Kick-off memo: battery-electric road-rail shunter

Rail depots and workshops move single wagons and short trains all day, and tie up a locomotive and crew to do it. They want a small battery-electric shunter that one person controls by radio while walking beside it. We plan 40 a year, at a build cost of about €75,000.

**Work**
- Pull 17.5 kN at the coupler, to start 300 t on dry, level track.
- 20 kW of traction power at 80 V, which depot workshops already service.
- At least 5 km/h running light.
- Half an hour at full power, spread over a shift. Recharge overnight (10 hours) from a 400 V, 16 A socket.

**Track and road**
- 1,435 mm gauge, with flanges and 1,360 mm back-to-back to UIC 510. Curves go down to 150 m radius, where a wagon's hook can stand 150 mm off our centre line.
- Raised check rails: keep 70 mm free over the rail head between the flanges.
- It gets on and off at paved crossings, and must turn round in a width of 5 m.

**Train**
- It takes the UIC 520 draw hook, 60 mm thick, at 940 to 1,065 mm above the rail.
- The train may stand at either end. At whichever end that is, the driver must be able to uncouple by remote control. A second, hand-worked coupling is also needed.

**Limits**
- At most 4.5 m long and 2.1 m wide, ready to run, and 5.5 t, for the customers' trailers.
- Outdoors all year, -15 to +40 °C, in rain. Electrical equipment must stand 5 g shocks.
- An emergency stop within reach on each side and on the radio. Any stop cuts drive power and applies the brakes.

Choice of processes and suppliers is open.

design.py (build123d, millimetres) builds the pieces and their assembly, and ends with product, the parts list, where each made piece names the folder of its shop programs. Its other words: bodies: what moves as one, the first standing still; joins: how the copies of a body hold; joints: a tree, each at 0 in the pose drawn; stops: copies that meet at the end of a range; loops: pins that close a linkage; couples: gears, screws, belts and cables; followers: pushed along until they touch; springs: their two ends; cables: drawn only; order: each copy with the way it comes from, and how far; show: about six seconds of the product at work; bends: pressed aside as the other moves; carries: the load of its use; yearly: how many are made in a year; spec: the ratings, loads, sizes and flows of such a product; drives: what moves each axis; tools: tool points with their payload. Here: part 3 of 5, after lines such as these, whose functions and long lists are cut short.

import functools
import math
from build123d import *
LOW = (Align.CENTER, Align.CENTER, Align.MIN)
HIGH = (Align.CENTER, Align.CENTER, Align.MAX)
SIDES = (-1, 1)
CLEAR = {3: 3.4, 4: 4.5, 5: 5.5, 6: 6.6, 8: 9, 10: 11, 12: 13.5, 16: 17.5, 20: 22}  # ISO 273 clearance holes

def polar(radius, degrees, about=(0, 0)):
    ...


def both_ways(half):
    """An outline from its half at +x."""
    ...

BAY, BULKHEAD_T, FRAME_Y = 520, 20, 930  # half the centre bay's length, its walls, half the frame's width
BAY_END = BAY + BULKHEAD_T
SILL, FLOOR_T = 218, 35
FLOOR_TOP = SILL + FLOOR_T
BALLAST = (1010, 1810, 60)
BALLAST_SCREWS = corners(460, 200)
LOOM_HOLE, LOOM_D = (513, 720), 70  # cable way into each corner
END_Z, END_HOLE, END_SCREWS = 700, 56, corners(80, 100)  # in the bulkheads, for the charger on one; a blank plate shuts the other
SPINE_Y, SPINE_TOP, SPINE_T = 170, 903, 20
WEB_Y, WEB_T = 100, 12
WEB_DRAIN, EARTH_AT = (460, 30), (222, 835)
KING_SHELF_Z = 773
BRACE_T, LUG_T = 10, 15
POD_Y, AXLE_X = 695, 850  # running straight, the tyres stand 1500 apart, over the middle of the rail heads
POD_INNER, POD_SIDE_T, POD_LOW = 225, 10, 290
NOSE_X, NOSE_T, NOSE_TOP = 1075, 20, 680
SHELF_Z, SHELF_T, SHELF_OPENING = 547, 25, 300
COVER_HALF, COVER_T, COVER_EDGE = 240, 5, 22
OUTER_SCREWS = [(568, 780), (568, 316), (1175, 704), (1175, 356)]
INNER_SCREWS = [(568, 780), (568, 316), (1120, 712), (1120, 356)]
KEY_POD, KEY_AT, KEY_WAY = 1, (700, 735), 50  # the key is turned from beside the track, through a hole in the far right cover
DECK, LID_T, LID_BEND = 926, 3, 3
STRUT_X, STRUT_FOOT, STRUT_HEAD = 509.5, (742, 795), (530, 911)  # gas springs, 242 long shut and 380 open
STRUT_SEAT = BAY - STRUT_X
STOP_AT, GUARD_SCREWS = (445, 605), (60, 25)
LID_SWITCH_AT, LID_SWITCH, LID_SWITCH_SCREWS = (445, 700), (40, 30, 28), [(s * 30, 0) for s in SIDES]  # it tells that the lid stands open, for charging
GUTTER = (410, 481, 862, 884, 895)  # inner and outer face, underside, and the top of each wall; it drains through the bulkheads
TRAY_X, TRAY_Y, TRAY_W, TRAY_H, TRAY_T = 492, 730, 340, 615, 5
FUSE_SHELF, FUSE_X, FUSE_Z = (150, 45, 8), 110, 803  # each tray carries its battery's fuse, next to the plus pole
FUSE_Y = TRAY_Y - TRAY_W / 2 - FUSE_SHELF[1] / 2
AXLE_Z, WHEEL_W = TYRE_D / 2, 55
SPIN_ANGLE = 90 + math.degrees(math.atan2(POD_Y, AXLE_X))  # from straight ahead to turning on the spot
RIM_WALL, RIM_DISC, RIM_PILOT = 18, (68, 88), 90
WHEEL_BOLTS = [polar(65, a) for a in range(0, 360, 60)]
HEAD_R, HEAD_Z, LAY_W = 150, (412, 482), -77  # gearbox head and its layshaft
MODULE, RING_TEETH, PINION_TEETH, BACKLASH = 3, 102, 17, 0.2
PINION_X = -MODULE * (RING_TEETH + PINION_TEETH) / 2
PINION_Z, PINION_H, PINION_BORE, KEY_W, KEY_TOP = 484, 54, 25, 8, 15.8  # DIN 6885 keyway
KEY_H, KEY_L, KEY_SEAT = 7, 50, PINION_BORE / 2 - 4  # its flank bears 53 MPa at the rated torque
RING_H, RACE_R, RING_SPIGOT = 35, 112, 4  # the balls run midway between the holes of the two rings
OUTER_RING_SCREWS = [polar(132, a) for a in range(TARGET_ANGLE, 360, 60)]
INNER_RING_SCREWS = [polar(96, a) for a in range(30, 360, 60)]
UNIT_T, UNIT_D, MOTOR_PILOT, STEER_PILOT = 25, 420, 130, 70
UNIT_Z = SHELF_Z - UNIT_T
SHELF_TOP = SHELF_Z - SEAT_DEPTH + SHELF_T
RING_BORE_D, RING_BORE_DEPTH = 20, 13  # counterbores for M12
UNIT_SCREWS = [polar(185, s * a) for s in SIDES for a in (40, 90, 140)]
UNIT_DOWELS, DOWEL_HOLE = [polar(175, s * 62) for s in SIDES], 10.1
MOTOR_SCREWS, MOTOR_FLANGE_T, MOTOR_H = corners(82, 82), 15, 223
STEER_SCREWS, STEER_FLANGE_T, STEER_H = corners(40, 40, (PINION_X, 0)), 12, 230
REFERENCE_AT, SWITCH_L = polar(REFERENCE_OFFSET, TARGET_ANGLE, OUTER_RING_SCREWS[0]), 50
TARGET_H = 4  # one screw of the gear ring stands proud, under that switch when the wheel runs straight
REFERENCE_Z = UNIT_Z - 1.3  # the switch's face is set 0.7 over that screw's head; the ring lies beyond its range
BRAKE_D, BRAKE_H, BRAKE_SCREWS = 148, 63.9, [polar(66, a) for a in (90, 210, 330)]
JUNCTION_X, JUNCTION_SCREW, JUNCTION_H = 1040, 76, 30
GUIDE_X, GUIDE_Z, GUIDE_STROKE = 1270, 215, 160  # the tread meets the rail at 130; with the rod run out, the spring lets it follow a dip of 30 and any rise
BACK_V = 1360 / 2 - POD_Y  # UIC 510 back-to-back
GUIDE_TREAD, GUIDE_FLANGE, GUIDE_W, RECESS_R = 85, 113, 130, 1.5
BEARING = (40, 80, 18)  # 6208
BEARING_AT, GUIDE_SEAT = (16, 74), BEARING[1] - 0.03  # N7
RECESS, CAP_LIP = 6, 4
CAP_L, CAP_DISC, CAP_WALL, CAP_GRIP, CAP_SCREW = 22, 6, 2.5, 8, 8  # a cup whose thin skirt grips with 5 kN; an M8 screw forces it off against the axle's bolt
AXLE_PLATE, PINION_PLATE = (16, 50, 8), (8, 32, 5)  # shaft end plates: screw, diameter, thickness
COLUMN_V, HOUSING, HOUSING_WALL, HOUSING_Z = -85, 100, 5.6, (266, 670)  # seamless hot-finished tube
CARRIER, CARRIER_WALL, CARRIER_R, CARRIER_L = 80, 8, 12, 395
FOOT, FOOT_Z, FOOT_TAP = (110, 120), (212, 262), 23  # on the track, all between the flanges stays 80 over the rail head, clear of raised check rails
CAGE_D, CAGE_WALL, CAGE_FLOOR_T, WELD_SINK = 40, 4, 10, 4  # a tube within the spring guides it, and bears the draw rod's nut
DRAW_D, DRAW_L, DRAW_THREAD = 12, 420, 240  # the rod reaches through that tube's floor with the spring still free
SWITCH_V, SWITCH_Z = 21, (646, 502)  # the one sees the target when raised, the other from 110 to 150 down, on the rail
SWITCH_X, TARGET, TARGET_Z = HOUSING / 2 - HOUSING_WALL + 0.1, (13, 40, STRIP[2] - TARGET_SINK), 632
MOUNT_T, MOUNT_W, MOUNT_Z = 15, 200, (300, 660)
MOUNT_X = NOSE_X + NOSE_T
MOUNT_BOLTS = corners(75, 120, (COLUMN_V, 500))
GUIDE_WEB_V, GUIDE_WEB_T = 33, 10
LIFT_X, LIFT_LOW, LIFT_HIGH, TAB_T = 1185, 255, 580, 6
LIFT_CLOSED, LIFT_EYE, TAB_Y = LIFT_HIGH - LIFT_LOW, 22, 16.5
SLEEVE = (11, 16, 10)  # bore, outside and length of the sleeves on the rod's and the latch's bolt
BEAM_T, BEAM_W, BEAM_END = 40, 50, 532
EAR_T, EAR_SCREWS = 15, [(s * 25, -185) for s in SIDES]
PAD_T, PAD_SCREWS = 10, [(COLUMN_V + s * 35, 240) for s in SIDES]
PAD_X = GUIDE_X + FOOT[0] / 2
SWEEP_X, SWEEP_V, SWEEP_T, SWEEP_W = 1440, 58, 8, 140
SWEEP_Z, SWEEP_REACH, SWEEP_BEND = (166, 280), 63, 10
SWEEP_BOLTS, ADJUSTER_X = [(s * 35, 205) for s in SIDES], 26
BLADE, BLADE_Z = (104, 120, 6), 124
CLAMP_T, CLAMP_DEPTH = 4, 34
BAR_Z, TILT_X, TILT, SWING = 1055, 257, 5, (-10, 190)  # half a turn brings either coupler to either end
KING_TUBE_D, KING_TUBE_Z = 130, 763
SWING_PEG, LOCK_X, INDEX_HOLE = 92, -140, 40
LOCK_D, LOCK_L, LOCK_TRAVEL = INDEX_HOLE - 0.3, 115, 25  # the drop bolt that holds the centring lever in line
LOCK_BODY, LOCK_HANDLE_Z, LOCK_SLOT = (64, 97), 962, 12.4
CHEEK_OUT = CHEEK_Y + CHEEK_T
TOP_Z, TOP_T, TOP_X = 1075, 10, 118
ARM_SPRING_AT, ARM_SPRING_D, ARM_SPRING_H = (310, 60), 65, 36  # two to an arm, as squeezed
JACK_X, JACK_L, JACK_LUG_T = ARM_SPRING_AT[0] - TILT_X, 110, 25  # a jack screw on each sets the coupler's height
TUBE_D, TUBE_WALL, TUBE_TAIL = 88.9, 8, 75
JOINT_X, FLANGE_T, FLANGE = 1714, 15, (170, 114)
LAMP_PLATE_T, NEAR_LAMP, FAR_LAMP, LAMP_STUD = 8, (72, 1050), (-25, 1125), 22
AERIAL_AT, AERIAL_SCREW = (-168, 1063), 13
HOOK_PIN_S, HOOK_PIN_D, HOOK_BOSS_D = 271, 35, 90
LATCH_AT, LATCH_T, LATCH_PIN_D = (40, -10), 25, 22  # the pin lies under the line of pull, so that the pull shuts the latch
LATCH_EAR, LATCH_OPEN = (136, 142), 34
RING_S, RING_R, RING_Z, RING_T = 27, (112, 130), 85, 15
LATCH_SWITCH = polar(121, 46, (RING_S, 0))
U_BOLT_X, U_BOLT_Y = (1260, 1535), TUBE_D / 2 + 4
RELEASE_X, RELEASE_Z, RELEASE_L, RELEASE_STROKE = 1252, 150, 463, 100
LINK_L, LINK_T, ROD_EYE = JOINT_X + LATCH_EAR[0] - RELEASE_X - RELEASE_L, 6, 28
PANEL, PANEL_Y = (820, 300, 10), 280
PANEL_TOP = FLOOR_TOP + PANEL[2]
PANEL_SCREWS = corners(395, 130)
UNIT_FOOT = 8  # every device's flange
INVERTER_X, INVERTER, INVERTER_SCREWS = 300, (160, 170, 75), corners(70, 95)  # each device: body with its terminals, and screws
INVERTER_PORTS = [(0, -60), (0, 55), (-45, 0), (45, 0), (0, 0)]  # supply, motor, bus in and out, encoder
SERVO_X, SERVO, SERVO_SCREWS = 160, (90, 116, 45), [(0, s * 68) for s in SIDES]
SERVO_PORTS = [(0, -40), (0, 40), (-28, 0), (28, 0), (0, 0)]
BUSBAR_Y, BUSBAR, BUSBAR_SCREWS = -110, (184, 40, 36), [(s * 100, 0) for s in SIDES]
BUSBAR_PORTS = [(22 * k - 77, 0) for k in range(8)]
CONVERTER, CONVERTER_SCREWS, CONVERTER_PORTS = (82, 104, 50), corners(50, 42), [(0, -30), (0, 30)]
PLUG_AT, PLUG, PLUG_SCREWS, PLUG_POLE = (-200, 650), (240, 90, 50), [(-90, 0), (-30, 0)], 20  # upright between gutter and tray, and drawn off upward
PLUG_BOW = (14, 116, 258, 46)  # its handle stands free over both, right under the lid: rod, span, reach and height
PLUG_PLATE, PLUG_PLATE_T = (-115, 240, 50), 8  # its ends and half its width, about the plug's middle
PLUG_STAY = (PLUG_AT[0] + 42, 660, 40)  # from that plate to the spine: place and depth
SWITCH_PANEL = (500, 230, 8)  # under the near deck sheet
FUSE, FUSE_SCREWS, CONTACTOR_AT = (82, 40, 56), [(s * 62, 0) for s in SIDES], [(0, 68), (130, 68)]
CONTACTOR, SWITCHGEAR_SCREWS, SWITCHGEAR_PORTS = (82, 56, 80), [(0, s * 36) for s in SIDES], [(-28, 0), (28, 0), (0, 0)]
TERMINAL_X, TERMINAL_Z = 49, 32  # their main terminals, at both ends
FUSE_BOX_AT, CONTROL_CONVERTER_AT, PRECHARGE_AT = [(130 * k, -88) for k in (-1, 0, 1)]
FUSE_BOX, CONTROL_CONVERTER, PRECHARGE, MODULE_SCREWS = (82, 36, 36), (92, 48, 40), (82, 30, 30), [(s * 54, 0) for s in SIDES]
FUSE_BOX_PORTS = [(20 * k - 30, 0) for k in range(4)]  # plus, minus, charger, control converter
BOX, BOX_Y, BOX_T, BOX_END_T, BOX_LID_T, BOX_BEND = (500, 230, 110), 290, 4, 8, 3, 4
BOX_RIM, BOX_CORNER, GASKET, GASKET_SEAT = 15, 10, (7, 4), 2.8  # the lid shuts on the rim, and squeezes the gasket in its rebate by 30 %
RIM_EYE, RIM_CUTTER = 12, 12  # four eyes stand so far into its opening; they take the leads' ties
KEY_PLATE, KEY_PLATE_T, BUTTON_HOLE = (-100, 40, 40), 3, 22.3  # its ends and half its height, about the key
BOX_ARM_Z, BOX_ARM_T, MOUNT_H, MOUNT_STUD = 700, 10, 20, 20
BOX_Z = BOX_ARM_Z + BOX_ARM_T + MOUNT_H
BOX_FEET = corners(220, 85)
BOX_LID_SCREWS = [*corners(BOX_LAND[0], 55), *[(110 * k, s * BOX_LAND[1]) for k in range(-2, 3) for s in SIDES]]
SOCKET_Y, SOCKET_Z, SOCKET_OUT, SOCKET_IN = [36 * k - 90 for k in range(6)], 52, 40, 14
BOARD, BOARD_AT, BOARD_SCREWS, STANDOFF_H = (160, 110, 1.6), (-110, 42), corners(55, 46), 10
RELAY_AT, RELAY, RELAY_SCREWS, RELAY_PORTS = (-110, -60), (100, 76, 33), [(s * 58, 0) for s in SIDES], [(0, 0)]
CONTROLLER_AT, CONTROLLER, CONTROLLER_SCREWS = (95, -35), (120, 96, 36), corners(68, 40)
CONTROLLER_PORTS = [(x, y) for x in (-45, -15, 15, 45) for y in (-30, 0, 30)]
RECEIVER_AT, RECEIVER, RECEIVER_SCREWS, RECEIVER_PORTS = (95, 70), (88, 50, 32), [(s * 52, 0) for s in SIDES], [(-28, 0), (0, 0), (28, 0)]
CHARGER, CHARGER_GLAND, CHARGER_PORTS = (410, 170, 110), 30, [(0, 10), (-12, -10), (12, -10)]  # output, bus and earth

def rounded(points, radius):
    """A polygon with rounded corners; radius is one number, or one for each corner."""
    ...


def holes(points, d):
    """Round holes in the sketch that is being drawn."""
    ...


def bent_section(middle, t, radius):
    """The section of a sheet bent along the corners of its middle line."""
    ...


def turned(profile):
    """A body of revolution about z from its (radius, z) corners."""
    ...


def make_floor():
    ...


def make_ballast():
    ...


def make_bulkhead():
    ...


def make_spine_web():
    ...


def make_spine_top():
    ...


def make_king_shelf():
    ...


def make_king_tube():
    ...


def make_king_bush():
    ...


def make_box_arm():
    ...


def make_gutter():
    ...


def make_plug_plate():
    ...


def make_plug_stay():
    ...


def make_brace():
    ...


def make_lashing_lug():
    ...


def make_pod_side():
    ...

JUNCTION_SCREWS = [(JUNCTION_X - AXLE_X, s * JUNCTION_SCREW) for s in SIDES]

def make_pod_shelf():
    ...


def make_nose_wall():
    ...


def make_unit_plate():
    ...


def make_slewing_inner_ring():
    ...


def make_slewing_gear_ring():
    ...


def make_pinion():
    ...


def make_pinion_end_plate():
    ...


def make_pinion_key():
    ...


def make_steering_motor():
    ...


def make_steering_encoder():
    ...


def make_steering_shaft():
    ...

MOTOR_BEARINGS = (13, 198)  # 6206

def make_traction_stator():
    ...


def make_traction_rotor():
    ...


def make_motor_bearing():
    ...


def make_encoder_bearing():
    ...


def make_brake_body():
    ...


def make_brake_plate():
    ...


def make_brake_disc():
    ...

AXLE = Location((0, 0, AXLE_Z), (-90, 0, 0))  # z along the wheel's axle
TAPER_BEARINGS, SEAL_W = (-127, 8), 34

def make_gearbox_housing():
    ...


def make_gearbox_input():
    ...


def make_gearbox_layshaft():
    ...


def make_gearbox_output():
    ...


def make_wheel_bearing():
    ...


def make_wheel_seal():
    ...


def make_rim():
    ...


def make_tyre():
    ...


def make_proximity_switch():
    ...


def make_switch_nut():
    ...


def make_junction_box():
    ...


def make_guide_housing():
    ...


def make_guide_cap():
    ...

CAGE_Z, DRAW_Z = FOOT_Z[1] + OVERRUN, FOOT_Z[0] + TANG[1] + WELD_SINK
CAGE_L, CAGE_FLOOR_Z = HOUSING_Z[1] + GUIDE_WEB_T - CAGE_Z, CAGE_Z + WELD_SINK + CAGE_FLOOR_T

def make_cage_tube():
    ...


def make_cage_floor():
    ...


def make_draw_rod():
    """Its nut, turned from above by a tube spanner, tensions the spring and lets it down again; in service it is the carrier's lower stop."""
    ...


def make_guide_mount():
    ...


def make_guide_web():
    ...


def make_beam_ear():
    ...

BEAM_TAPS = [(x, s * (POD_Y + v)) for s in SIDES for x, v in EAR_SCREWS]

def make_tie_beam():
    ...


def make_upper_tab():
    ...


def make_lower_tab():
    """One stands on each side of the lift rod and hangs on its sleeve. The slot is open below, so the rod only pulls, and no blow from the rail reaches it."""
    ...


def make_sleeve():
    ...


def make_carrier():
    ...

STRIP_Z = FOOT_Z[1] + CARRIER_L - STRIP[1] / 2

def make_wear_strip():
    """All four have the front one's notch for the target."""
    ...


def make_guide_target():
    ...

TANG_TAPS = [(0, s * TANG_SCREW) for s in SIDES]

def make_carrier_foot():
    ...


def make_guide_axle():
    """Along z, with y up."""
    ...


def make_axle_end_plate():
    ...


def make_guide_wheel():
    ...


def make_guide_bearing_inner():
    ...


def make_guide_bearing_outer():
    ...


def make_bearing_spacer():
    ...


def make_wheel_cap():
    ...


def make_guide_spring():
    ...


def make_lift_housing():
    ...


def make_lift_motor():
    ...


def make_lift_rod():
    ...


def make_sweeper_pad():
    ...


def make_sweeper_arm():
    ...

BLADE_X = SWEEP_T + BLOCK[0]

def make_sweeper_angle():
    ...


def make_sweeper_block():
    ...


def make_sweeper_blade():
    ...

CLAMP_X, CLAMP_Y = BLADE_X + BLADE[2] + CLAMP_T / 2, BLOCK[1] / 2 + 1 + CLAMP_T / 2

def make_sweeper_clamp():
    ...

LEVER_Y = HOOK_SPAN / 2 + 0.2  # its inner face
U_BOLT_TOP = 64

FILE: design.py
def make_u_bolt():
    with BuildPart() as bolt:
        with BuildLine(Plane.YZ) as path:
            Line((U_BOLT_Y, U_BOLT_TOP), (U_BOLT_Y, 0))
            ThreePointArc((U_BOLT_Y, 0), (0, -U_BOLT_Y), (-U_BOLT_Y, 0))
            Line((-U_BOLT_Y, 0), (-U_BOLT_Y, U_BOLT_TOP))
        with BuildSketch(Plane.XY.offset(U_BOLT_TOP)):
            with Locations((0, U_BOLT_Y)):
                Circle(4)
        sweep(path=path.wires()[0])
    return bolt.part


RELEASE_NUT, RELEASE_GLAND = 255, (66, -123, -8)  # where the spindle nut stands with the rod out; the lead's way in


def make_release_housing():
    """About its rear eye, along +x."""
    with BuildPart() as housing:
        with Locations((24, RELEASE_GLAND[1] + 8, -22)):
            Box(64, 140, 66, align=Align.MIN)  # motor case
        fillet(housing.edges(), 7)
        with BuildSketch(Plane.YZ.offset(80)):
            with Locations((0, -1)):
                RectangleRounded(42, 44, 9)
        extrude(amount=165)
        with BuildSketch(Plane.XZ.offset(21)):
            add(rounded([(112, -13), (210, -13), (195, 10), (112, 10)], 3))
        extrude(amount=-2, mode=Mode.SUBTRACT)  # sunk panel
        with Locations(Location((80, 0, 0), (0, 90, 0))):
            Cylinder(15, 219, align=LOW)
        with Locations(Location(RELEASE_GLAND, (-90, 0, 0))):
            Cylinder(7, 10, align=LOW)
        Box(30, ROD_EYE, ROD_EYE, align=(Align.MIN, Align.CENTER, Align.CENTER))
        with Locations(Rot(90, 0, 0)):
            Cylinder(ROD_EYE / 2, ROD_EYE)
            Cylinder(5.1, ROD_EYE, mode=Mode.SUBTRACT)
        Box(36, TAB_T + 0.2, 30, mode=Mode.SUBTRACT)
        with Locations(Location((RELEASE_NUT, 0, 0), (0, 90, 0))):
            Cylinder(10.1, 60, align=LOW, mode=Mode.SUBTRACT)
            Cylinder(12.6, 20 + RELEASE_STROKE, align=HIGH, mode=Mode.SUBTRACT)  # the nut's way
    return housing.part


def make_release_rod():
    """About its eye."""
    with BuildPart() as rod:
        with Locations(Rot(0, 90, 0)):
            Cylinder(10, RELEASE_L - RELEASE_NUT, align=HIGH)
        with Locations(Location((RELEASE_NUT - RELEASE_L, 0, 0), (0, 90, 0))):
            Cylinder(12.5, 20, align=HIGH)  # spindle nut
        with Locations(Rot(90, 0, 0)):
            Cylinder(12, ROD_EYE)
            Hole(5.1)
    return rod.part


# Electrics

DRIVE_TAPS = [
    *[(s * at + x, y) for s in SIDES for at, screws in ((INVERTER_X, INVERTER_SCREWS), (SERVO_X, SERVO_SCREWS)) for x, y in screws],
    *[(x, BUSBAR_Y + y) for x, y in BUSBAR_SCREWS],
]
SWITCH_TAPS = [
    (at[0] + x, at[1] + y)
    for places, screws in ((CONTACTOR_AT, SWITCHGEAR_SCREWS), ((FUSE_BOX_AT, CONTROL_CONVERTER_AT, PRECHARGE_AT), MODULE_SCREWS)) for at in places for x, y in screws
]


def make_drive_panel():
    with BuildPart() as panel:
        with BuildSketch():
            RectangleRounded(*PANEL[:2], 8)
            holes(PANEL_SCREWS, CLEAR[8])
            holes(DRIVE_TAPS + CONVERTER_SCREWS, 6)
        extrude(amount=PANEL[2] / 2, both=True)
    return panel.part


def make_switch_panel():
    with BuildPart() as panel:
        with BuildSketch():
            RectangleRounded(*SWITCH_PANEL[:2], 8)
            holes(BOX_FEET, CLEAR[8])
            holes(SWITCH_TAPS, 6)
        extrude(amount=SWITCH_PANEL[2] / 2, both=True)
    return panel.part


def device(size, screws, d, ports, port_d):
    """A bought unit on its flange, with its terminals on top."""
    with BuildPart() as unit:
        with BuildSketch():
            RectangleRounded(max(size[0], 2 * screws[-1][0] + 14), max(size[1], 2 * screws[-1][1] + 14), 4)
            holes(screws, CLEAR[d])
        extrude(amount=UNIT_FOOT)
        with BuildSketch():
            RectangleRounded(*size[:2], 4)
        extrude(amount=size[2] - 10)
        chamfer(unit.edges().group_by(Axis.Z)[-1], 2)
        with Locations(*ports):
            Cylinder(port_d / 2, size[2], align=LOW)
    return unit.part


def make_inverter():
    return device(INVERTER, INVERTER_SCREWS, 6, INVERTER_PORTS, 28)


def make_steering_drive():
    return device(SERVO, SERVO_SCREWS, 6, SERVO_PORTS, 18)


def make_busbar():
    return device(BUSBAR, BUSBAR_SCREWS, 6, BUSBAR_PORTS, 21)

def make_battery_plug():
    """Mated; the half at +x is the battery's, and is drawn off that way."""
    (long, wide, high), (rod, span, reach, level), root = PLUG, PLUG_BOW, 65
    with BuildPart() as plug:
        for end, length, inset in ((-1, 130, 0), (1, 110, 3)):
            with Locations((end * (long - length) / 2, 0, high / 2)):
                Box(length, wide - 2 * inset, high - 2 * inset)
        fillet(plug.edges().filter_by(Axis.X), 8)
        with Locations((root, 0, high / 2)):
            Box(30, span + rod + 2, level + rod / 2 + 1 - high / 2, align=LOW)  # the handle's yoke
        with BuildLine(Plane.XY.offset(level)) as bow:
            FilletPolyline((root, -span / 2), (reach, -span / 2), (reach, span / 2), (root, span / 2), radius=rod)
        with BuildSketch(Plane.YZ.offset(root)):
            with Locations((-span / 2, level)):
                Circle(rod / 2)
        sweep(path=bow.wires()[0])
        with Locations(*PLUG_SCREWS):
            Hole(CLEAR[6] / 2)
    return plug.part


def switchgear(size, screws, ports):
    with BuildPart() as unit:
        add(device(size, screws, 6, ports, 16))
        with Locations(Location((0, 0, TERMINAL_Z), (0, 90, 0))):
            Cylinder(12, 2 * TERMINAL_X)  # main terminals, under their boots
    return unit.part


def make_main_fuse():
    return switchgear(FUSE, FUSE_SCREWS, [(0, 0)])


def make_contactor():
    return switchgear(CONTACTOR, SWITCHGEAR_SCREWS, SWITCHGEAR_PORTS)


def make_fuse_box():
    return device(FUSE_BOX, MODULE_SCREWS, 6, FUSE_BOX_PORTS, 17)


def make_precharge_resistor():
    return device(PRECHARGE, MODULE_SCREWS, 6, SWITCHGEAR_PORTS[:2], 12)


def make_control_converter():
    return device(CONTROL_CONVERTER, MODULE_SCREWS, 6, SWITCHGEAR_PORTS, 16)


def make_safety_relay():
    return device(RELAY, RELAY_SCREWS, 4, RELAY_PORTS, 20)


def make_converter():
    return device(CONVERTER, CONVERTER_SCREWS, 6, CONVERTER_PORTS, 20)


def make_controller():
    return device(CONTROLLER, CONTROLLER_SCREWS, 4, CONTROLLER_PORTS, 16)


def make_receiver():
    return device(RECEIVER, RECEIVER_SCREWS, 4, RECEIVER_PORTS, 14)


def make_lid_switch():
    return device(LID_SWITCH, LID_SWITCH_SCREWS, 5, [(0, 0)], 12)


END_PLATE_SIZE = [2 * half + 26 for half in END_SCREWS[-1]]


def make_charger():
    long, wide, high = CHARGER
    with BuildPart() as charger:
        with BuildSketch():
            RectangleRounded(*END_PLATE_SIZE, 8)
            holes(END_SCREWS, CLEAR[8])
        extrude(amount=UNIT_FOOT)
        Box(long, wide, high - 25, align=LOW)
        with Locations((-55, 0)):
            with GridLocations(21, 0, 15, 1):
                Box(5, wide, high, align=LOW)  # cooling fins
        with Locations((150, 0)):
            Cylinder(33, high + 20, align=LOW)  # IEC 60309 inlet, 16 A, five poles
            with Locations((0, 0, high + 20)):
                Cylinder(37, 8, align=LOW)  # its flap
        Cylinder(END_HOLE / 2 - 1, CHARGER_GLAND, align=HIGH)  # gland for its three leads
    return charger.part


def make_blank_plate():
    with BuildPart() as plate:
        with BuildSketch():
            RectangleRounded(*END_PLATE_SIZE, 8)
            holes(END_SCREWS, CLEAR[8])
        extrude(amount=KEY_PLATE_T / 2, both=True)
    return plate.part


def make_key_plate():
    """Behind the pod's side, so that the cover lifts past the switch once the key is out."""
    root, tip, half = KEY_PLATE
    with BuildPart() as plate:
        with BuildSketch():
            add(rounded([(root, -half), (tip, -half), (tip, half), (root, half)], 8))
            holes([(0, 0)], BUTTON_HOLE)
            Rectangle(3.2, 12.95, align=(Align.CENTER, Align.MIN), mode=Mode.SUBTRACT)  # notch after IEC 60947-5-1
        extrude(amount=KEY_PLATE_T / 2, both=True)
    return plate.part


BOX_WALL, BOX_OPENING = BOX[2] - BOX_RIM, [size - 2 * BOX_RIM for size in BOX[:2]]
BOX_MIDDLE = both_ways([(BOX[1] / 2 - BOX_T / 2, BOX_WALL), (BOX[1] / 2 - BOX_T / 2, BOX_T / 2)])
BOARD_POSTS = [(BOARD_AT[0] + x, BOARD_AT[1] + y) for x, y in BOARD_SCREWS]
BOX_SCREWS = [(at[0] + x, at[1] + y) for at, screws in ((CONTROLLER_AT, CONTROLLER_SCREWS), (RECEIVER_AT, RECEIVER_SCREWS), (RELAY_AT, RELAY_SCREWS)) for x, y in screws]


def make_box_tray():
    """Its seams are welded tight, and the studs and screws in its floor are bedded in sealant."""
    with BuildPart() as tray:
        extrude(Plane.YZ * bent_section(BOX_MIDDLE, BOX_T, BOX_BEND), amount=BOX[0] / 2, both=True)
        for points, d in ((BOX_FEET, CLEAR[8]), (BOARD_POSTS, 3), (BOX_SCREWS, 4)):
            with Locations(*points):
                Cylinder(d / 2, BOX_T, align=LOW, mode=Mode.SUBTRACT)
    return tray.part


def make_box_end():
    with BuildPart() as end:
        with BuildSketch():
            add(rounded(both_ways([(BOX[1] / 2 - BOX_T, BOX_T), (BOX[1] / 2 - BOX_T, BOX_WALL)]), [BOX_BEND + 1, 0, 0, BOX_BEND + 1]))
            holes([(y, SOCKET_Z) for y in SOCKET_Y], 20)
        extrude(amount=BOX_END_T / 2, both=True)
    return end.part


def box_opening(more=0):
    with BuildSketch() as opening:
        RectangleRounded(*[size + 2 * more for size in BOX_OPENING], BOX_CORNER + more)
    return opening.sketch


RIM_EYES = [at for s in SIDES for at in ((s * (BOX_OPENING[0] / 2 - RIM_EYE), 0), (0, s * (BOX_OPENING[1] / 2 - RIM_EYE)))]


def make_box_rim():
    with BuildPart() as rim:
        with BuildSketch():
            Rectangle(*BOX[:2])
            add(box_opening(), mode=Mode.SUBTRACT)
            for x, y in RIM_EYES:
                with Locations(Location((x, y), math.degrees(math.atan2(y, x)))):
                    SlotCenterPoint((RIM_EYE / 2, 0), (RIM_EYE, 0), 16)
            holes(RIM_EYES, CLEAR[6])
        extrude(amount=BOX_RIM / 2, both=True)
        with BuildSketch(Plane.XY.offset(BOX_RIM / 2)):
            add(box_opening(GASKET[0]))
            add(box_opening(GASKET[0] - RIM_CUTTER), mode=Mode.SUBTRACT)
        extrude(amount=-GASKET_SEAT, mode=Mode.SUBTRACT)
        with Locations(*[(*at, BOX_RIM / 2) for at in BOX_LID_SCREWS]):
            Cylinder(2, 12, align=HIGH, mode=Mode.SUBTRACT)
    return rim.part


def make_box_gasket():
    with BuildPart() as gasket:
        with BuildSketch():
            add(box_opening(GASKET[0] - 0.5))
            add(box_opening(), mode=Mode.SUBTRACT)
        extrude(amount=GASKET[1] / 2, both=True)
    return gasket.part


def make_box_lid():
    with BuildPart() as lid:
        with BuildSketch():
            RectangleRounded(BOX[0] + 4, BOX[1] + 4, 5)
            holes(BOX_LID_SCREWS, CLEAR[4])
        extrude(amount=BOX_LID_T / 2, both=True)
    return lid.part


def make_box_socket():
    """With its keyed plug."""
    with BuildPart() as socket:
        with BuildSketch():
            RegularPolygon(12.5, 6, major_radius=False)
        extrude(amount=6)
        add(turned([(0, -SOCKET_IN), (9, -SOCKET_IN), (10, 1 - SOCKET_IN), (10, 8), (13, 8), (13, 24), (10, 26), (9, SOCKET_OUT), (0, SOCKET_OUT)]))
    return socket.part


def make_stop_board():
    with BuildPart() as board:
        with BuildSketch():
            Rectangle(*BOARD[:2])
            holes(BOARD_SCREWS, 3.2)
        extrude(amount=BOARD[2])
    return board.part


STOP_TRAVEL, STOP_RISE = 5, 39


def make_stop_body():
    with BuildPart() as body:
        Cylinder(14.75, 11, align=LOW)
        fillet(body.edges().group_by(Axis.Z)[-1], 1.2)
        Cylinder(11, 13, align=HIGH)
        with Locations((0, 0, 10.2 - STOP_TRAVEL)):
            Cylinder(9.15, 10, align=LOW, mode=Mode.SUBTRACT)
    return body.part


def make_stop_head():
    skirt, brim = 7, STOP_RISE - 8
    with BuildPart() as head:
        with BuildSketch(Plane.XZ):
            with BuildLine():
                Polyline((0, STOP_RISE), (0, 10.2), (9, 10.2), (9, 17), (15, 17), (15, skirt), (17.5, skirt), (18, 20), (20, brim))
                RadiusArc((20, brim), (0, STOP_RISE), -29)
            make_face()
        revolve(axis=Axis.Z)
    return head.part


def make_stop_nut():
    with BuildPart() as nut:
        with BuildSketch(Plane.XY.offset(-2)):
            Circle(14.5)
            holes([polar(14.5, a) for a in range(0, 360, 30)], 2.9)
            holes([(0, 0)], 22)
        extrude(amount=-6)
    return nut.part


def make_stop_contacts():
    with BuildPart() as contacts:
        with BuildSketch(Plane.XY.offset(-13)):
            RectangleRounded(29.5, 29.5, 2)
        extrude(amount=-6)
        with Locations((-5, 0, -19), (5, 0, -19)):
            Box(9.7, 38, 28, align=HIGH)
    return contacts.part


def make_key_head():
    with BuildPart() as head:
        add(turned([(0, -2), (8, -2), (8, -16), (11, -16), (11, 0), (15, 0), (15, 7.5), (13.5, 9), (9.65, 9), (9.65, 2), (0, 2)]))
        with Locations((0, 11.5, 0)):
            Box(3, 2.4, 1.6, align=HIGH)  # its lug sits in the notch
        with Locations((0, 0, -13)):
            Box(3.1, 24, 3, align=HIGH, mode=Mode.SUBTRACT)
    return head.part


def make_key_nut():
    with BuildPart() as nut:
        with BuildSketch(Plane.XY.offset(-2)):
            Circle(14.3)
            holes([polar(14.6, a) for a in range(0, 360, 30)], 2.4)
            holes([(0, 0)], 22)
        extrude(amount=-5)
    return nut.part


def make_key_lock():
    with BuildPart() as lock:
        add(turned([(0, 2), (9.5, 2), (9.5, 8.5), (9, 9), (0, 9)]))
        with Locations((0, 0, 3)):
            Box(2.1, 8.1, 6, align=LOW, mode=Mode.SUBTRACT)
    return lock.part


def make_key():
    with BuildPart() as key:
        with BuildSketch(Plane.YZ):
            with Locations((0, 3)):
                Rectangle(8, 20, align=(Align.CENTER, Align.MIN))
            with Locations((0, 30)):
                RectangleRounded(24, 20, 7)
        extrude(amount=1, both=True)
    return key.part


def make_key_contacts():
    with BuildPart() as contacts:
        with Locations((0, 0, -12)):
            Box(30, 34, 8, align=HIGH)
            Cylinder(11.05, 4, align=HIGH, mode=Mode.SUBTRACT)
        with Locations((0, 0, -13.2)):
            Box(3, 24, 3, align=HIGH)  # keyed to the barrel's end
        with Locations((0, 0, -20)):
            Box(9.8, 40, 25, align=HIGH)
    return contacts.part


def make_earth_lug():
    with BuildPart() as lug:
        with BuildSketch():
            Circle(6)
            Rectangle(14, 7, align=(Align.MIN, Align.CENTER))
            holes([(0, 0)], 6.4)
        extrude(amount=2)
        with Locations(Location((13, 0, 3.8), (0, 90, 0))):
            Cylinder(3.75, 11, align=LOW)
    return lug.part


# Standard parts

HEX = {3: (5.5, 2), 4: (7, 2.8), 5: (8, 3.5), 6: (10, 4), 8: (13, 5.3), 10: (16, 6.4), 12: (18, 7.5), 16: (24, 10), 20: (30, 12.5)}  # across flats, head
CAP_HEAD = {3: 5.5, 4: 7, 5: 8.5, 6: 10, 8: 13, 10: 16, 12: 18, 16: 24, 20: 30}
BUTTON_HEAD = {4: 7.6, 5: 9.5, 6: 10.5, 8: 14, 10: 17.5}
KEY = {3: 2.5, 4: 3, 5: 4, 6: 5, 8: 6, 10: 8, 12: 10, 16: 14, 20: 17}
NYLOC = {4: (3.2, 5), 5: (4.7, 6.2), 8: (6.8, 9.2), 10: (8.4, 11.4), 12: (10.8, 14.4), 20: (18, 24)}  # hexagon and whole height


def shank(d, length):
    return [(0, -length), (d / 2 - 0.5, -length), (d / 2, 0.5 - length), (d / 2, 0)]


def hexagon(across, high):
    with BuildPart() as body:
        with BuildSketch():
            RegularPolygon(across / 2, 6, major_radius=False)
        extrude(amount=high)
        add(turned([(0, 0), (0.6 * across, 0), (0.6 * across, high - 0.06 * across), (0.49 * across, high), (0, high)]), mode=Mode.INTERSECT)
    return body.part


def make_cap_screw(d, length):
    r = CAP_HEAD[d] / 2
    with BuildPart() as screw:
        add(turned([*shank(d, length), (r, 0), (r, 0.9 * d), (r - 0.1 * d, d), (0, d)]))
        with BuildSketch(Plane.XY.offset(d)):
            RegularPolygon(KEY[d] / 2, 6, major_radius=False)
        extrude(amount=-0.55 * d, mode=Mode.SUBTRACT)
    return screw.part


def make_button_screw(d, length):
    r, high = BUTTON_HEAD[d] / 2, 0.55 * d
    with BuildPart() as screw:
        with BuildSketch(Plane.XZ):
            with BuildLine():
                Polyline((0.4 * r + 0.4, high), (0, high), *shank(d, length), (r, 0), (r, 0.15 * high))
                RadiusArc((r, 0.15 * high), (0.4 * r + 0.4, high), -1.1 * r)
            make_face()
        revolve(axis=Axis.Z)
        with BuildSketch(Plane.XY.offset(high)):
            RegularPolygon(0.3 * d, 6, major_radius=False)
        extrude(amount=-0.6 * high, mode=Mode.SUBTRACT)
    return screw.part


def make_set_screw(d, length):
    with BuildPart() as screw:
        add(turned([*shank(d, length), (0, 0)]))
        with BuildSketch():
            RegularPolygon(d / 4, 6, major_radius=False)
        extrude(amount=-0.4 * d, mode=Mode.SUBTRACT)
    return screw.part


def make_hex_bolt(d, length):
    with BuildPart() as bolt:
        add(hexagon(*HEX[d]))
        add(turned([*shank(d, length), (0, 0)]))
    return bolt.part


def make_nyloc(d):
    across, (low, high) = HEX[d][0], NYLOC[d]
    with BuildPart() as nut:
        add(hexagon(across, low))
        Cylinder(0.47 * across, high, align=LOW)
        chamfer(nut.edges().group_by(Axis.Z)[-1], 0.1 * d)
        Hole(d / 2)
    return nut.part


def make_nut(d):
    with BuildPart() as nut:
        add(hexagon(HEX[d][0], NYLOC[d][0]))
        Hole(d / 2)
    return nut.part


def make_washer(bore, outside, t):
    with BuildPart() as washer:
        Cylinder(outside / 2, t, align=LOW)
        Hole(bore / 2)
    return washer.part


def make_grommet(hole, wall, bore):
    """Its lip lies on z = 0."""
    return turned([(bore / 2, 2), (hole / 2 + 3, 2), (hole / 2 + 3, 0), (hole / 2 + 0.1, 0), (hole / 2 + 0.1, 1 - wall), (hole / 2 - 0.7, -wall), (bore / 2, -wall)])


def make_tube_plug():
    rib = TUBE_D / 2 - TUBE_WALL + 0.02
    return turned([(0, 4), (TUBE_D / 2 - 2, 4), (TUBE_D / 2 - 1, 3), (TUBE_D / 2 - 1, 0), (rib, 0), (rib, -20), (rib - 1.5, -22), (rib - 3, -22), (rib - 3, 1), (0, 1)])


def make_dowel(d, length):
    with BuildPart() as dowel:
        Cylinder(d / 2, length, align=LOW)
        chamfer(dowel.edges().filter_by(GeomType.CIRCLE), 1)
    return dowel.part


def make_shoulder_screw(d, length):
    """ISO 7379; its shoulder seats on z = 0."""
    m, (thread_length, head, high) = d - 2, {8: (11, 13, 5.5), 10: (13, 16, 7)}[d]
    top = length + high
    with BuildPart() as screw:
        add(turned([*shank(m, thread_length), (d / 2, 0), (d / 2, length), (head / 2, length), (head / 2, top - 0.7), (head / 2 - 0.7, top), (0, top)]))
        with BuildSketch(Plane.XY.offset(top)):
            RegularPolygon(d / 4, 6, major_radius=False)
        extrude(amount=-0.4 * d, mode=Mode.SUBTRACT)
    return screw.part


def make_standoff():
    with BuildPart() as post:
        Cylinder(3.25, STANDOFF_H, align=LOW)
        chamfer(post.edges().filter_by(GeomType.CIRCLE), 0.44)
        with BuildSketch():
            RegularPolygon(2.75, 6, major_radius=False, rotation=30)
        extrude(amount=STANDOFF_H, mode=Mode.INTERSECT)
        add(turned([(0, -6), (1.2, -6), (1.5, -5.7), (1.5, -0.75), (1.175, -0.75), (1.175, 0), (0, 0)]))
        with Locations((0, 0, STANDOFF_H)):
            Cylinder(1.5, 6, align=HIGH, mode=Mode.SUBTRACT)
    return post.part


def make_rubber_mount():
    with BuildPart() as mount:
        Cylinder(15, MOUNT_H, align=LOW)
        with Locations((0, 0, -MOUNT_STUD)):
            Cylinder(4, MOUNT_H + 2 * MOUNT_STUD, align=LOW)
    return mount.part


def make_lid_buffer():
    with BuildPart() as buffer:
        Cylinder(10, 20, align=LOW)
        with Locations((0, 0, 0), (0, 0, 14)):
            Cylinder(3, 6, align=LOW, mode=Mode.SUBTRACT)
    return buffer.part


# Places

UPRIGHT, ACROSS = Plane.XZ.location, Plane.YZ.location  # a flat piece standing along the track, or across it
DOWN, TO_FAR, TO_BACK = Rot(180, 0, 0), Rot(-90, 0, 0), Rot(0, -90, 0)  # z pointing down, to +y, to -x
HALVES = [Rot(0, 0, 0), Rot(0, 0, 180)]  # the right end or the far side, and the same turned round
HAND, PODS = (-1, 1, -1, 1), range(4)  # near right, far right, far left, near left


def pod(c, x, v, z):
    return HALVES[c // 2] * Pos(x, HAND[c] * (POD_Y + v), z)


def facing(c, x, v, z):
    """With +y outward."""
    return pod(c, x, v, z) * Rot(0, 0, 90 - 90 * HAND[c])


def outward(c, x, v, z):
    """With +z outward."""
    return pod(c, x, v, z) * Rot(-90 * HAND[c], 0, 0)


def unit(c, z, at=(0, 0)):
    return pod(c, AXLE_X, 0, z) * Pos(*at)


def motor(c, z, at=(0, 0)):
    return facing(c, AXLE_X, 0, SHELF_Z + z) * Pos(*at)


def knuckle(c, z=0, at=(0, 0)):
    return facing(c, AXLE_X, 0, z) * Rot(0, 0, HAND[c] * SPIN_ANGLE) * Pos(*at)


def hub(c, w=0, at=(0, 0)):
    return knuckle(c) * AXLE * Pos(*at, w)


def ring_seats(c):
    """Of the gear ring's screws, the reference switch's target first."""
    first = 0 if HAND[c] > 0 else 3
    seats = [knuckle(c, HEAD_Z[1] + RING_H - RING_BORE_DEPTH, OUTER_RING_SCREWS[(first + k) % 6]) for k in range(6)]
    return [seats[0] * Pos(0, 0, TARGET_H), *seats[1:]]


def pinion(c, z=0):
    ring = 90 - 90 * HAND[c] + HAND[c] * SPIN_ANGLE
    return unit(c, PINION_Z + z, (PINION_X, 0)) * Rot(0, 0, (180 - RING_TEETH * (ring - 180)) / PINION_TEETH)


def column(c, z, x=0, y=0):
    return pod(c, GUIDE_X, COLUMN_V, z) * Pos(x, y)


def guide(c, w):
    return outward(c, GUIDE_X, BACK_V + w, GUIDE_Z)


def axle(c):
    return facing(c, GUIDE_X, BACK_V, GUIDE_Z) * HALVES[1] * UPRIGHT


def lift(c, z, y=0):
    return pod(c, LIFT_X, COLUMN_V, z) * Pos(0, y)


def sweeper(c, x=0, y=0, z=0):
    return pod(c, SWEEP_X + x, SWEEP_V + y, z)


def cover_seats(c):
    return [*[outward(c, x, COVER_HALF, z) for x, z in OUTER_SCREWS], *[outward(c, x, -COVER_HALF, z) * DOWN for x, z in INNER_SCREWS]]


def struts(at, toward):
    """The four gas springs' eyes at one end, with +x pointing to the other."""
    angle = math.degrees(math.atan2(toward[1] - at[1], toward[0] - at[0]))
    return [half * Pos(s * STRUT_X, *at) * ACROSS * Rot(0, 0, angle) for half in HALVES for s in SIDES]


def strut_seats(at, way):
    """Where their shoulder screws seat: outward on the bulkheads, inward on the lids' lugs."""
    return [half * Location((s * (STRUT_X + way * STRUT_SEAT), *at), (0, -90 * s * way, 0)) for half in HALVES for s in SIDES]


STRUT_SEATS = strut_seats(STRUT_FOOT, 1) + strut_seats(STRUT_HEAD, -1)
FAR_PANEL, NEAR_PANEL = PANELS = [half * Pos(0, PANEL_Y, PANEL_TOP) for half in HALVES]
BOX_FLOOR, SWITCH_FOOT = [half * Pos(0, BOX_Y, BOX_Z) for half in HALVES]
BOX_INSIDE, SWITCHES = BOX_FLOOR * Pos(0, 0, BOX_T), SWITCH_FOOT * Pos(0, 0, SWITCH_PANEL[2])
BLANK_FOOT, CHARGER_FOOT = [half * Pos(BAY_END, 0, END_Z) * ACROSS for half in HALVES]
KEY_SWITCH = outward(KEY_POD, KEY_AT[0], POD_INNER, KEY_AT[1])
EARTH = HALVES[1] * Location((EARTH_AT[0], WEB_Y + WEB_T, EARTH_AT[1]), (-90, 0, 90))
PLUGS = [half * Pos(PLUG_AT[0], GUTTER[1] + PLUG_PLATE_T, PLUG_AT[1]) * TO_FAR * Rot(0, 0, -90) for half in HALVES]
FUSES = [half * Pos(FUSE_X, FUSE_Y, FUSE_Z) for half in HALVES]
TRAYS = [half * Pos(0, TRAY_Y, FLOOR_TOP + TRAY_T) for half in HALVES]
STOPS = [half * Pos(*STOP_AT, DECK) for half in HALVES]
LID_SWITCHES = [half * Pos(*LID_SWITCH_AT, DECK - LID_T) * DOWN for half in HALVES]
ARMS = [half * Pos(TILT_X, 0, BAR_Z) for half in HALVES]
HEAD, HOOK = ARM_ENDS = [half * Pos(JOINT_X, 0, BAR_Z) for half in HALVES]
BAR = Pos(0, 0, BAR_Z)
RELEASE, ROD = BAR * Pos(RELEASE_X, 0, RELEASE_Z), BAR * Pos(RELEASE_X + RELEASE_L, 0, RELEASE_Z)
JACKS = [at * Pos(JACK_X, s * ARM_SPRING_AT[1]) for at in ARMS for s in SIDES]
LATCH = HEAD * Pos(LATCH_AT[0], 0, LATCH_AT[1])
LOCK_HANDLE = Pos(LOCK_X, -LOCK_D / 2, LOCK_HANDLE_Z) * UPRIGHT
HOOK_PIN = HOOK * Pos(HOOK_PIN_S, LEVER_Y, 0) * UPRIGHT
LAMP_Y = CHEEK_OUT + LAMP_PLATE_T
LAMPS = [Pos(NEAR_LAMP[0], -LAMP_Y, NEAR_LAMP[1]) * UPRIGHT, Pos(FAR_LAMP[0], LAMP_Y, FAR_LAMP[1]) * TO_FAR]
AERIAL = Pos(AERIAL_AT[0], -CHEEK_OUT - 11, AERIAL_AT[1])
TOP = TOP_Z + TOP_T
SENSOR = HEAD * Pos(*LATCH_SWITCH, RING_Z + RING_T)
LATCH_EYE, LINK_OUT = HEAD * Pos(LATCH_EAR[0], 0, LATCH_EAR[1]), ROD_EYE / 2 + LINK_T
LIFT_OUT = LIFT_EYE / 2 + SLEEVE[2]
AXLE_SEAT, CAP_FACE = BEARING_AT[1] + BEARING[2], GUIDE_W - RECESS + CAP_LIP


def placed(piece, places):
    return [at * piece for at in places]


if __name__ == "__main__":
    assembly = Compound(children=[
        Pos(0, 0, SILL + FLOOR_T / 2) * make_floor(),  # Floor-1
        *placed(make_bulkhead(), [half * Pos(BAY + BULKHEAD_T / 2, 0) * ACROSS for half in HALVES]),  # Bulkhead
        *placed(make_spine_web(), [half * Pos(0, WEB_Y + WEB_T / 2) * UPRIGHT for half in HALVES]),  # Spine web
        Pos(0, 0, SPINE_TOP - SPINE_T / 2) * make_spine_top(),  # Spine top-1
        Pos(0, 0, KING_SHELF_Z + SPINE_T / 2) * make_king_shelf(),  # King shelf-1
        Pos(0, 0, KING_TUBE_Z) * make_king_tube(),  # King tube-1
        *placed(make_king_bush(), [Pos(0, 0, KING_TUBE_Z), Pos(0, 0, SPINE_TOP) * DOWN]),  # King bush
        *placed(make_box_arm(), [half * Pos(x, 0, BOX_ARM_Z + BOX_ARM_T / 2) for half in HALVES for x, _ in BOX_FEET[::2]]),  # Box arm
        *placed(make_gutter(), HALVES),  # Gutter
        *placed(make_plug_plate(), [at * Pos(0, 0, -PLUG_PLATE_T / 2) for at in PLUGS]),  # Plug plate
        *placed(make_plug_stay(), [half * Pos(PLUG_STAY[0], 0, PLUG_STAY[1]) * ACROSS for half in HALVES]),  # Plug stay
        *placed(make_brace(), [pod(c, 0, FRAME_Y - POD_Y + BRACE_T / 2, 0) * UPRIGHT for c in PODS]),  # Brace
        *placed(make_lashing_lug(), [pod(c, 0, FRAME_Y - POD_Y + LUG_T / 2, 0) * UPRIGHT for c in PODS]),  # Lashing lug
        *placed(make_pod_side(), [pod(c, 0, s * (POD_INNER + POD_SIDE_T / 2), 0) * UPRIGHT for c in PODS for s in SIDES]),  # Pod side
        *placed(make_pod_shelf(), [unit(c, SHELF_TOP - SHELF_T / 2) for c in PODS]),  # Pod shelf
        *placed(make_nose_wall(), [facing(c, NOSE_X + NOSE_T / 2, 0, 0) * ACROSS for c in PODS]),  # Nose wall
        Pos(0, 0, SILL - BALLAST[2] / 2) * make_ballast(),  # Ballast-1
        *placed(make_cap_screw(20, 70), [Pos(*at, FLOOR_TOP) for at in BALLAST_SCREWS]),  # Ballast screw
        *placed(make_grommet(LOOM_D, BULKHEAD_T, LOOM_D - 6), [pod(c, BAY, LOOM_HOLE[0] - POD_Y, LOOM_HOLE[1]) * TO_BACK for c in PODS]),  # Loom grommet

        *placed(make_gearbox_housing(), [knuckle(c) for c in PODS]),  # Gearbox housing
        *placed(make_gearbox_input(), [motor(c, -SHELF_Z) for c in PODS]),  # Gearbox input
        *placed(make_gearbox_layshaft(), [knuckle(c, 0, (0, LAY_W)) for c in PODS]),  # Gearbox layshaft
        *placed(make_gearbox_output(), [hub(c) for c in PODS]),  # Gearbox output
        *placed(make_wheel_bearing(), [hub(c, w) for c in PODS for w in TAPER_BEARINGS]),  # Wheel bearing
        *placed(make_wheel_seal(), [hub(c, SEAL_W) for c in PODS]),  # Wheel seal
        *placed(make_rim(), [hub(c) for c in PODS]),  # Rim
        *placed(make_tyre(), [hub(c, WHEEL_W) for c in PODS]),  # Tyre
        *placed(make_hex_bolt(16, 40), [hub(c, RIM_DISC[1], at) for c in PODS for at in WHEEL_BOLTS]),  # Wheel bolt
        *placed(make_slewing_gear_ring(), [knuckle(c, HEAD_Z[1]) for c in PODS]),  # Slewing gear ring
        *placed(make_slewing_inner_ring(), [unit(c, UNIT_Z) for c in PODS]),  # Slewing inner ring
        *placed(make_cap_screw(12, 40), [at for c in PODS for at in ring_seats(c)]),  # Gear ring screw
        *placed(make_washer(13, 19, TARGET_H), [ring_seats(c)[0] * Pos(0, 0, -TARGET_H) for c in PODS]),  # Target spacer
        *placed(make_unit_plate(), [unit(c, UNIT_Z + UNIT_T / 2) for c in PODS]),  # Unit plate
        *placed(make_cap_screw(12, 30), [unit(c, SHELF_Z - RING_BORE_DEPTH, at) for c in PODS for at in INNER_RING_SCREWS]),  # Inner ring screw
        *placed(make_dowel(10, 40), [unit(c, SHELF_Z - 20, at) for c in PODS for at in UNIT_DOWELS]),  # Unit dowel
        *placed(make_cap_screw(12, 45), [unit(c, SHELF_TOP, at) for c in PODS for at in UNIT_SCREWS]),  # Unit screw
        *placed(make_steering_motor(), [unit(c, SHELF_Z, (PINION_X, 0)) for c in PODS]),  # Steering motor
        *placed(make_steering_encoder(), [unit(c, SHELF_Z + STEER_H, (PINION_X, 0)) for c in PODS]),  # Steering encoder
        *placed(make_steering_shaft(), [pinion(c) for c in PODS]),  # Steering shaft
        *placed(make_pinion_key(), [pinion(c) * Location((KEY_SEAT, 0, PINION_H / 2), (0, 90, 0)) for c in PODS]),  # Pinion key
        *placed(make_pinion(), [pinion(c) for c in PODS]),  # Pinion
        *placed(make_pinion_end_plate(), [pinion(c, -PINION_PLATE[2] / 2) for c in PODS]),  # Pinion end plate
        *placed(make_cap_screw(8, 20), [pinion(c, -PINION_PLATE[2]) * DOWN for c in PODS]),  # Pinion screw
        *placed(make_cap_screw(8, 30), [unit(c, SHELF_Z + STEER_FLANGE_T, at) for c in PODS for at in STEER_SCREWS]),  # Steering motor screw
        *placed(make_traction_stator(), [motor(c, 0) for c in PODS]),  # Traction stator
        *placed(make_traction_rotor(), [motor(c, 0) for c in PODS]),  # Traction rotor
        *placed(make_motor_bearing(), [motor(c, MOTOR_BEARINGS[0]) for c in PODS]),  # Motor bearing
        *placed(make_encoder_bearing(), [motor(c, MOTOR_BEARINGS[1]) for c in PODS]),  # Encoder bearing
        *placed(make_cap_screw(12, 35), [motor(c, MOTOR_FLANGE_T, at) for c in PODS for at in MOTOR_SCREWS]),  # Motor screw
        *placed(make_brake_body(), [motor(c, MOTOR_H) for c in PODS]),  # Brake body
        *placed(make_brake_plate(), [motor(c, MOTOR_H) for c in PODS]),  # Brake plate
        *placed(make_brake_disc(), [motor(c, MOTOR_H) for c in PODS]),  # Brake disc
        *placed(make_cap_screw(6, 80), [motor(c, MOTOR_H + BRAKE_H, at) for c in PODS for at in BRAKE_SCREWS]),  # Brake screw
        *placed(make_proximity_switch(), [unit(c, REFERENCE_Z, REFERENCE_AT) for c in PODS]),  # Reference switch
        *placed(make_switch_nut(), [unit(c, SHELF_Z, REFERENCE_AT) for c in PODS]),  # Reference switch nut
        *placed(make_junction_box(), [pod(c, JUNCTION_X, 0, SHELF_TOP) for c in PODS]),  # Junction box
        *placed(make_cap_screw(5, 20), [unit(c, SHELF_TOP + UNIT_FOOT, at) for c in PODS for at in JUNCTION_SCREWS]),  # Junction screw

        *placed(make_guide_housing(), [column(c, HOUSING_Z[0]) for c in PODS]),  # Guide housing

        *placed(make_guide_cap(), [column(c, HOUSING_Z[1] + GUIDE_WEB_T / 2) for c in PODS]),  # Guide cap
        *placed(make_cage_tube(), [column(c, CAGE_Z) for c in PODS]),  # Cage tube
        *placed(make_cage_floor(), [column(c, CAGE_FLOOR_Z - CAGE_FLOOR_T / 2) for c in PODS]),  # Cage floor
        *placed(make_guide_web(), [pod(c, 0, COLUMN_V + s * GUIDE_WEB_V, 0) * UPRIGHT for c in PODS for s in SIDES]),  # Guide web
        *placed(make_guide_mount(), [pod(c, MOUNT_X + MOUNT_T / 2, COLUMN_V, 0) * ACROSS for c in PODS]),  # Guide mount
        *placed(make_beam_ear(), [facing(c, GUIDE_X, 0, HOUSING_Z[0] + EAR_T / 2) for c in PODS]),  # Beam ear
        *placed(make_upper_tab(), [lift(c, LIFT_HIGH) * UPRIGHT for c in PODS]),  # Upper tab
        *placed(make_hex_bolt(16, 35), [pod(c, MOUNT_X + MOUNT_T, v, z) * ACROSS for c in PODS for v, z in MOUNT_BOLTS]),  # Guide bolt
        *placed(make_carrier(), [column(c, FOOT_Z[1]) for c in PODS]),  # Carrier
        *placed(make_carrier_foot(), [column(c, GUIDE_Z) for c in PODS]),  # Carrier foot
        *placed(make_lower_tab(), [lift(c, LIFT_LOW, s * TAB_Y) * UPRIGHT for c in PODS for s in SIDES]),  # Lower tab
        *placed(make_guide_target(), [column(c, TARGET_Z, (CARRIER + TARGET[2]) / 2, SWITCH_V) * ACROSS for c in PODS]),  # Guide target
        *placed(make_wear_strip(), [column(c, STRIP_Z) * Rot(0, 0, a) * Pos(CARRIER / 2, 0) * ACROSS for c in PODS for a in range(0, 360, 90)]),  # Wear strip
        *placed(make_guide_spring(), [column(c, FOOT_Z[1]) for c in PODS]),  # Guide spring
        *placed(make_draw_rod(), [column(c, DRAW_Z) for c in PODS]),  # Draw rod
        *placed(make_nyloc(DRAW_D), [column(c, CAGE_FLOOR_Z + GUIDE_STROKE) for c in PODS]),  # Cage nut
        *placed(make_proximity_switch(), [column(c, z, SWITCH_X, SWITCH_V) * ACROSS for c in PODS for z in SWITCH_Z]),  # Guide switch
        *placed(make_switch_nut(), [column(c, z, HOUSING / 2, SWITCH_V) * ACROSS for c in PODS for z in SWITCH_Z]),  # Guide switch nut
        *placed(make_lift_housing(), [lift(c, LIFT_HIGH) * DOWN for c in PODS]),  # Lift housing
        *placed(make_lift_motor(), [lift(c, LIFT_HIGH) * DOWN for c in PODS]),  # Lift motor
        *placed(make_lift_rod(), [lift(c, LIFT_HIGH) * DOWN for c in PODS]),  # Lift rod
        *placed(make_sleeve(), [lift(c, LIFT_LOW, s * (LIFT_OUT - SLEEVE[2] / 2)) * UPRIGHT for c in PODS for s in SIDES]),  # Lift sleeve
        *placed(make_cap_screw(10, 40), [lift(c, LIFT_HIGH, -14) * UPRIGHT for c in PODS]),  # Lift bolt
        *placed(make_cap_screw(10, 60), [lift(c, LIFT_LOW, -LIFT_OUT) * UPRIGHT for c in PODS]),  # Rod bolt
        *placed(make_nyloc(10), [lift(c, z, half) * TO_FAR for c in PODS for z, half in ((LIFT_HIGH, 14), (LIFT_LOW, LIFT_OUT))]),  # Lift nut
        *placed(make_guide_axle(), [axle(c) for c in PODS]),  # Guide axle
        *placed(make_cap_screw(12, 25), [column(c, FOOT_Z[0] + RING_BORE_DEPTH, *at) * DOWN for c in PODS for at in TANG_TAPS]),  # Tang screw
        *placed(make_guide_wheel(), [guide(c, 0) for c in PODS]),  # Guide wheel
        *placed(make_guide_bearing_inner(), [guide(c, w) for c in PODS for w in BEARING_AT]),  # Guide bearing inner
        *placed(make_guide_bearing_outer(), [guide(c, w) for c in PODS for w in BEARING_AT]),  # Guide bearing outer
        *placed(make_bearing_spacer(), [guide(c, BEARING_AT[0] + BEARING[2]) for c in PODS]),  # Bearing spacer
        *placed(make_axle_end_plate(), [guide(c, AXLE_SEAT + AXLE_PLATE[2] / 2) for c in PODS]),  # Axle end plate
        *placed(make_hex_bolt(16, 35), [guide(c, AXLE_SEAT + AXLE_PLATE[2]) for c in PODS]),  # Axle bolt
        *placed(make_wheel_cap(), [guide(c, CAP_FACE) * DOWN for c in PODS]),  # Wheel cap
        *placed(make_set_screw(CAP_SCREW, CAP_DISC), [guide(c, CAP_FACE) for c in PODS]),  # Cap plug
        *placed(make_sweeper_pad(), [facing(c, PAD_X + PAD_T / 2, 0, 0) * ACROSS for c in PODS]),  # Sweeper pad
        *placed(make_sweeper_arm(), [pod(c, 0, 0, 0) * UPRIGHT for c in PODS]),  # Sweeper arm
        *placed(make_sweeper_angle(), [sweeper(c) for c in PODS]),  # Sweeper angle
        *placed(make_cap_screw(10, 25), [pod(c, PAD_X + PAD_T, v, z) * ACROSS for c in PODS for v, z in PAD_SCREWS]),  # Pad screw
        *placed(make_sweeper_block(), [sweeper(c) for c in PODS]),  # Sweeper block
        *placed(make_sweeper_blade(), [sweeper(c, BLADE_X + BLADE[2] / 2) * ACROSS for c in PODS]),  # Sweeper blade
        *placed(make_sweeper_clamp(), [sweeper(c) for c in PODS]),  # Sweeper clamp
        *placed(make_hex_bolt(8, 65), [sweeper(c, CLAMP_X + CLAMP_T / 2, *at) * ACROSS for c in PODS for at in SWEEP_BOLTS]),  # Sweeper bolt
        *placed(make_nyloc(8), [sweeper(c, 0, *at) * TO_BACK for c in PODS for at in SWEEP_BOLTS]),  # Sweeper nut
        *placed(make_hex_bolt(8, 50), [sweeper(c, ADJUSTER_X, 0, SWEEP_Z[1]) for c in PODS]),  # Sweeper adjuster
        *placed(make_tie_beam(), [half * Pos(GUIDE_X, 0, HOUSING_Z[0] - BEAM_T / 2) for half in HALVES]),  # Tie beam
        *placed(make_cap_screw(12, 40), [half * Pos(GUIDE_X + x, y, HOUSING_Z[0] + EAR_T) for half in HALVES for x, y in BEAM_TAPS]),  # Beam screw

        *placed(make_drive_panel(), [at * Pos(0, 0, -PANEL[2] / 2) for at in PANELS]),  # Drive panel
        *placed(make_cap_screw(8, 25), [at * Pos(*xy) for at in PANELS for xy in PANEL_SCREWS]),  # Panel screw
        *placed(make_inverter(), [at * Pos(s * INVERTER_X, 0) for at in PANELS for s in SIDES]),  # Inverter
        *placed(make_steering_drive(), [at * Pos(s * SERVO_X, 0) for at in PANELS for s in SIDES]),  # Steering drive
        *placed(make_busbar(), [at * Pos(0, BUSBAR_Y) for at in PANELS]),  # Busbar
        *placed(make_battery_plug(), PLUGS),  # Battery plug
        *placed(make_cap_screw(6, 60), [at * Pos(*xy, PLUG[2]) for at in PLUGS for xy in PLUG_SCREWS]),  # Plug screw
        FAR_PANEL * make_converter(),  # Converter-1
        SWITCH_FOOT * Pos(0, 0, SWITCH_PANEL[2] / 2) * make_switch_panel(),  # Switch panel-1
        SWITCHES * Pos(*FUSE_BOX_AT) * make_fuse_box(),  # Fuse box-1
        SWITCHES * Pos(*CONTROL_CONVERTER_AT) * make_control_converter(),  # Control converter-1
        SWITCHES * Pos(*PRECHARGE_AT) * make_precharge_resistor(),  # Precharge resistor-1
        *placed(make_contactor(), [SWITCHES * Pos(*at) for at in CONTACTOR_AT]),  # Contactor
        *placed(make_cap_screw(6, 16), [at * Pos(*xy, UNIT_FOOT) for at in PANELS for xy in DRIVE_TAPS]),  # Device screw
        *placed(make_cap_screw(6, 16), [FAR_PANEL * Pos(*xy, UNIT_FOOT) for xy in CONVERTER_SCREWS]),  # Converter screw
        *placed(make_cap_screw(6, 16), [SWITCHES * Pos(*xy, UNIT_FOOT) for xy in SWITCH_TAPS]),  # Switchgear screw
        BOX_FLOOR * make_box_tray(),  # Box tray-1
        *placed(make_box_end(), [BOX_FLOOR * half * Pos((BOX[0] - BOX_END_T) / 2, 0) * ACROSS for half in HALVES]),  # Box end
        BOX_FLOOR * Pos(0, 0, BOX[2] - BOX_RIM / 2) * make_box_rim(),  # Box rim-1
        BOX_FLOOR * Pos(0, 0, BOX[2] - GASKET_SEAT + GASKET[1] / 2) * make_box_gasket(),  # Box gasket-1
        *placed(make_box_socket(), [BOX_FLOOR * half * Pos(BOX[0] / 2, y, SOCKET_Z) * ACROSS for half in HALVES for y in SOCKET_Y]),  # Box socket
        BOX_INSIDE * Pos(*CONTROLLER_AT) * make_controller(),  # Controller-1
        BOX_INSIDE * Pos(*RECEIVER_AT) * make_receiver(),  # Receiver-1
        BOX_INSIDE * Pos(*RELAY_AT) * make_safety_relay(),  # Safety relay-1
        *placed(make_cap_screw(4, 12), [BOX_INSIDE * Pos(*at, UNIT_FOOT) for at in BOX_SCREWS]),  # Controller screw
        *placed(make_standoff(), [BOX_INSIDE * Pos(*at) for at in BOARD_POSTS]),  # Standoff
        BOX_INSIDE * Pos(*BOARD_AT, STANDOFF_H) * make_stop_board(),  # Stop board-1
        *placed(make_cap_screw(3, 6), [BOX_INSIDE * Pos(*at, STANDOFF_H + BOARD[2]) for at in BOARD_POSTS]),  # Board screw
        BLANK_FOOT * Pos(0, 0, KEY_PLATE_T / 2) * make_blank_plate(),  # Blank plate-1
        KEY_SWITCH * Pos(0, 0, -KEY_PLATE_T / 2) * make_key_plate(),  # Key plate-1
        KEY_SWITCH * make_key_head(),  # Key head-1
        KEY_SWITCH * make_key_lock(),  # Key lock-1
        KEY_SWITCH * make_key(),  # Key-1
        KEY_SWITCH * Pos(0, 0, 2 - KEY_PLATE_T) * make_key_nut(),  # Key nut-1
        KEY_SWITCH * make_key_contacts(),  # Key contacts-1
        BOX_FLOOR * Pos(0, 0, BOX[2] + BOX_LID_T / 2) * make_box_lid(),  # Box lid-1
        *placed(make_cap_screw(4, 10), [BOX_FLOOR * Pos(*at, BOX[2] + BOX_LID_T) for at in BOX_LID_SCREWS]),  # Box lid screw
        CHARGER_FOOT * make_charger(),  # Charger-1
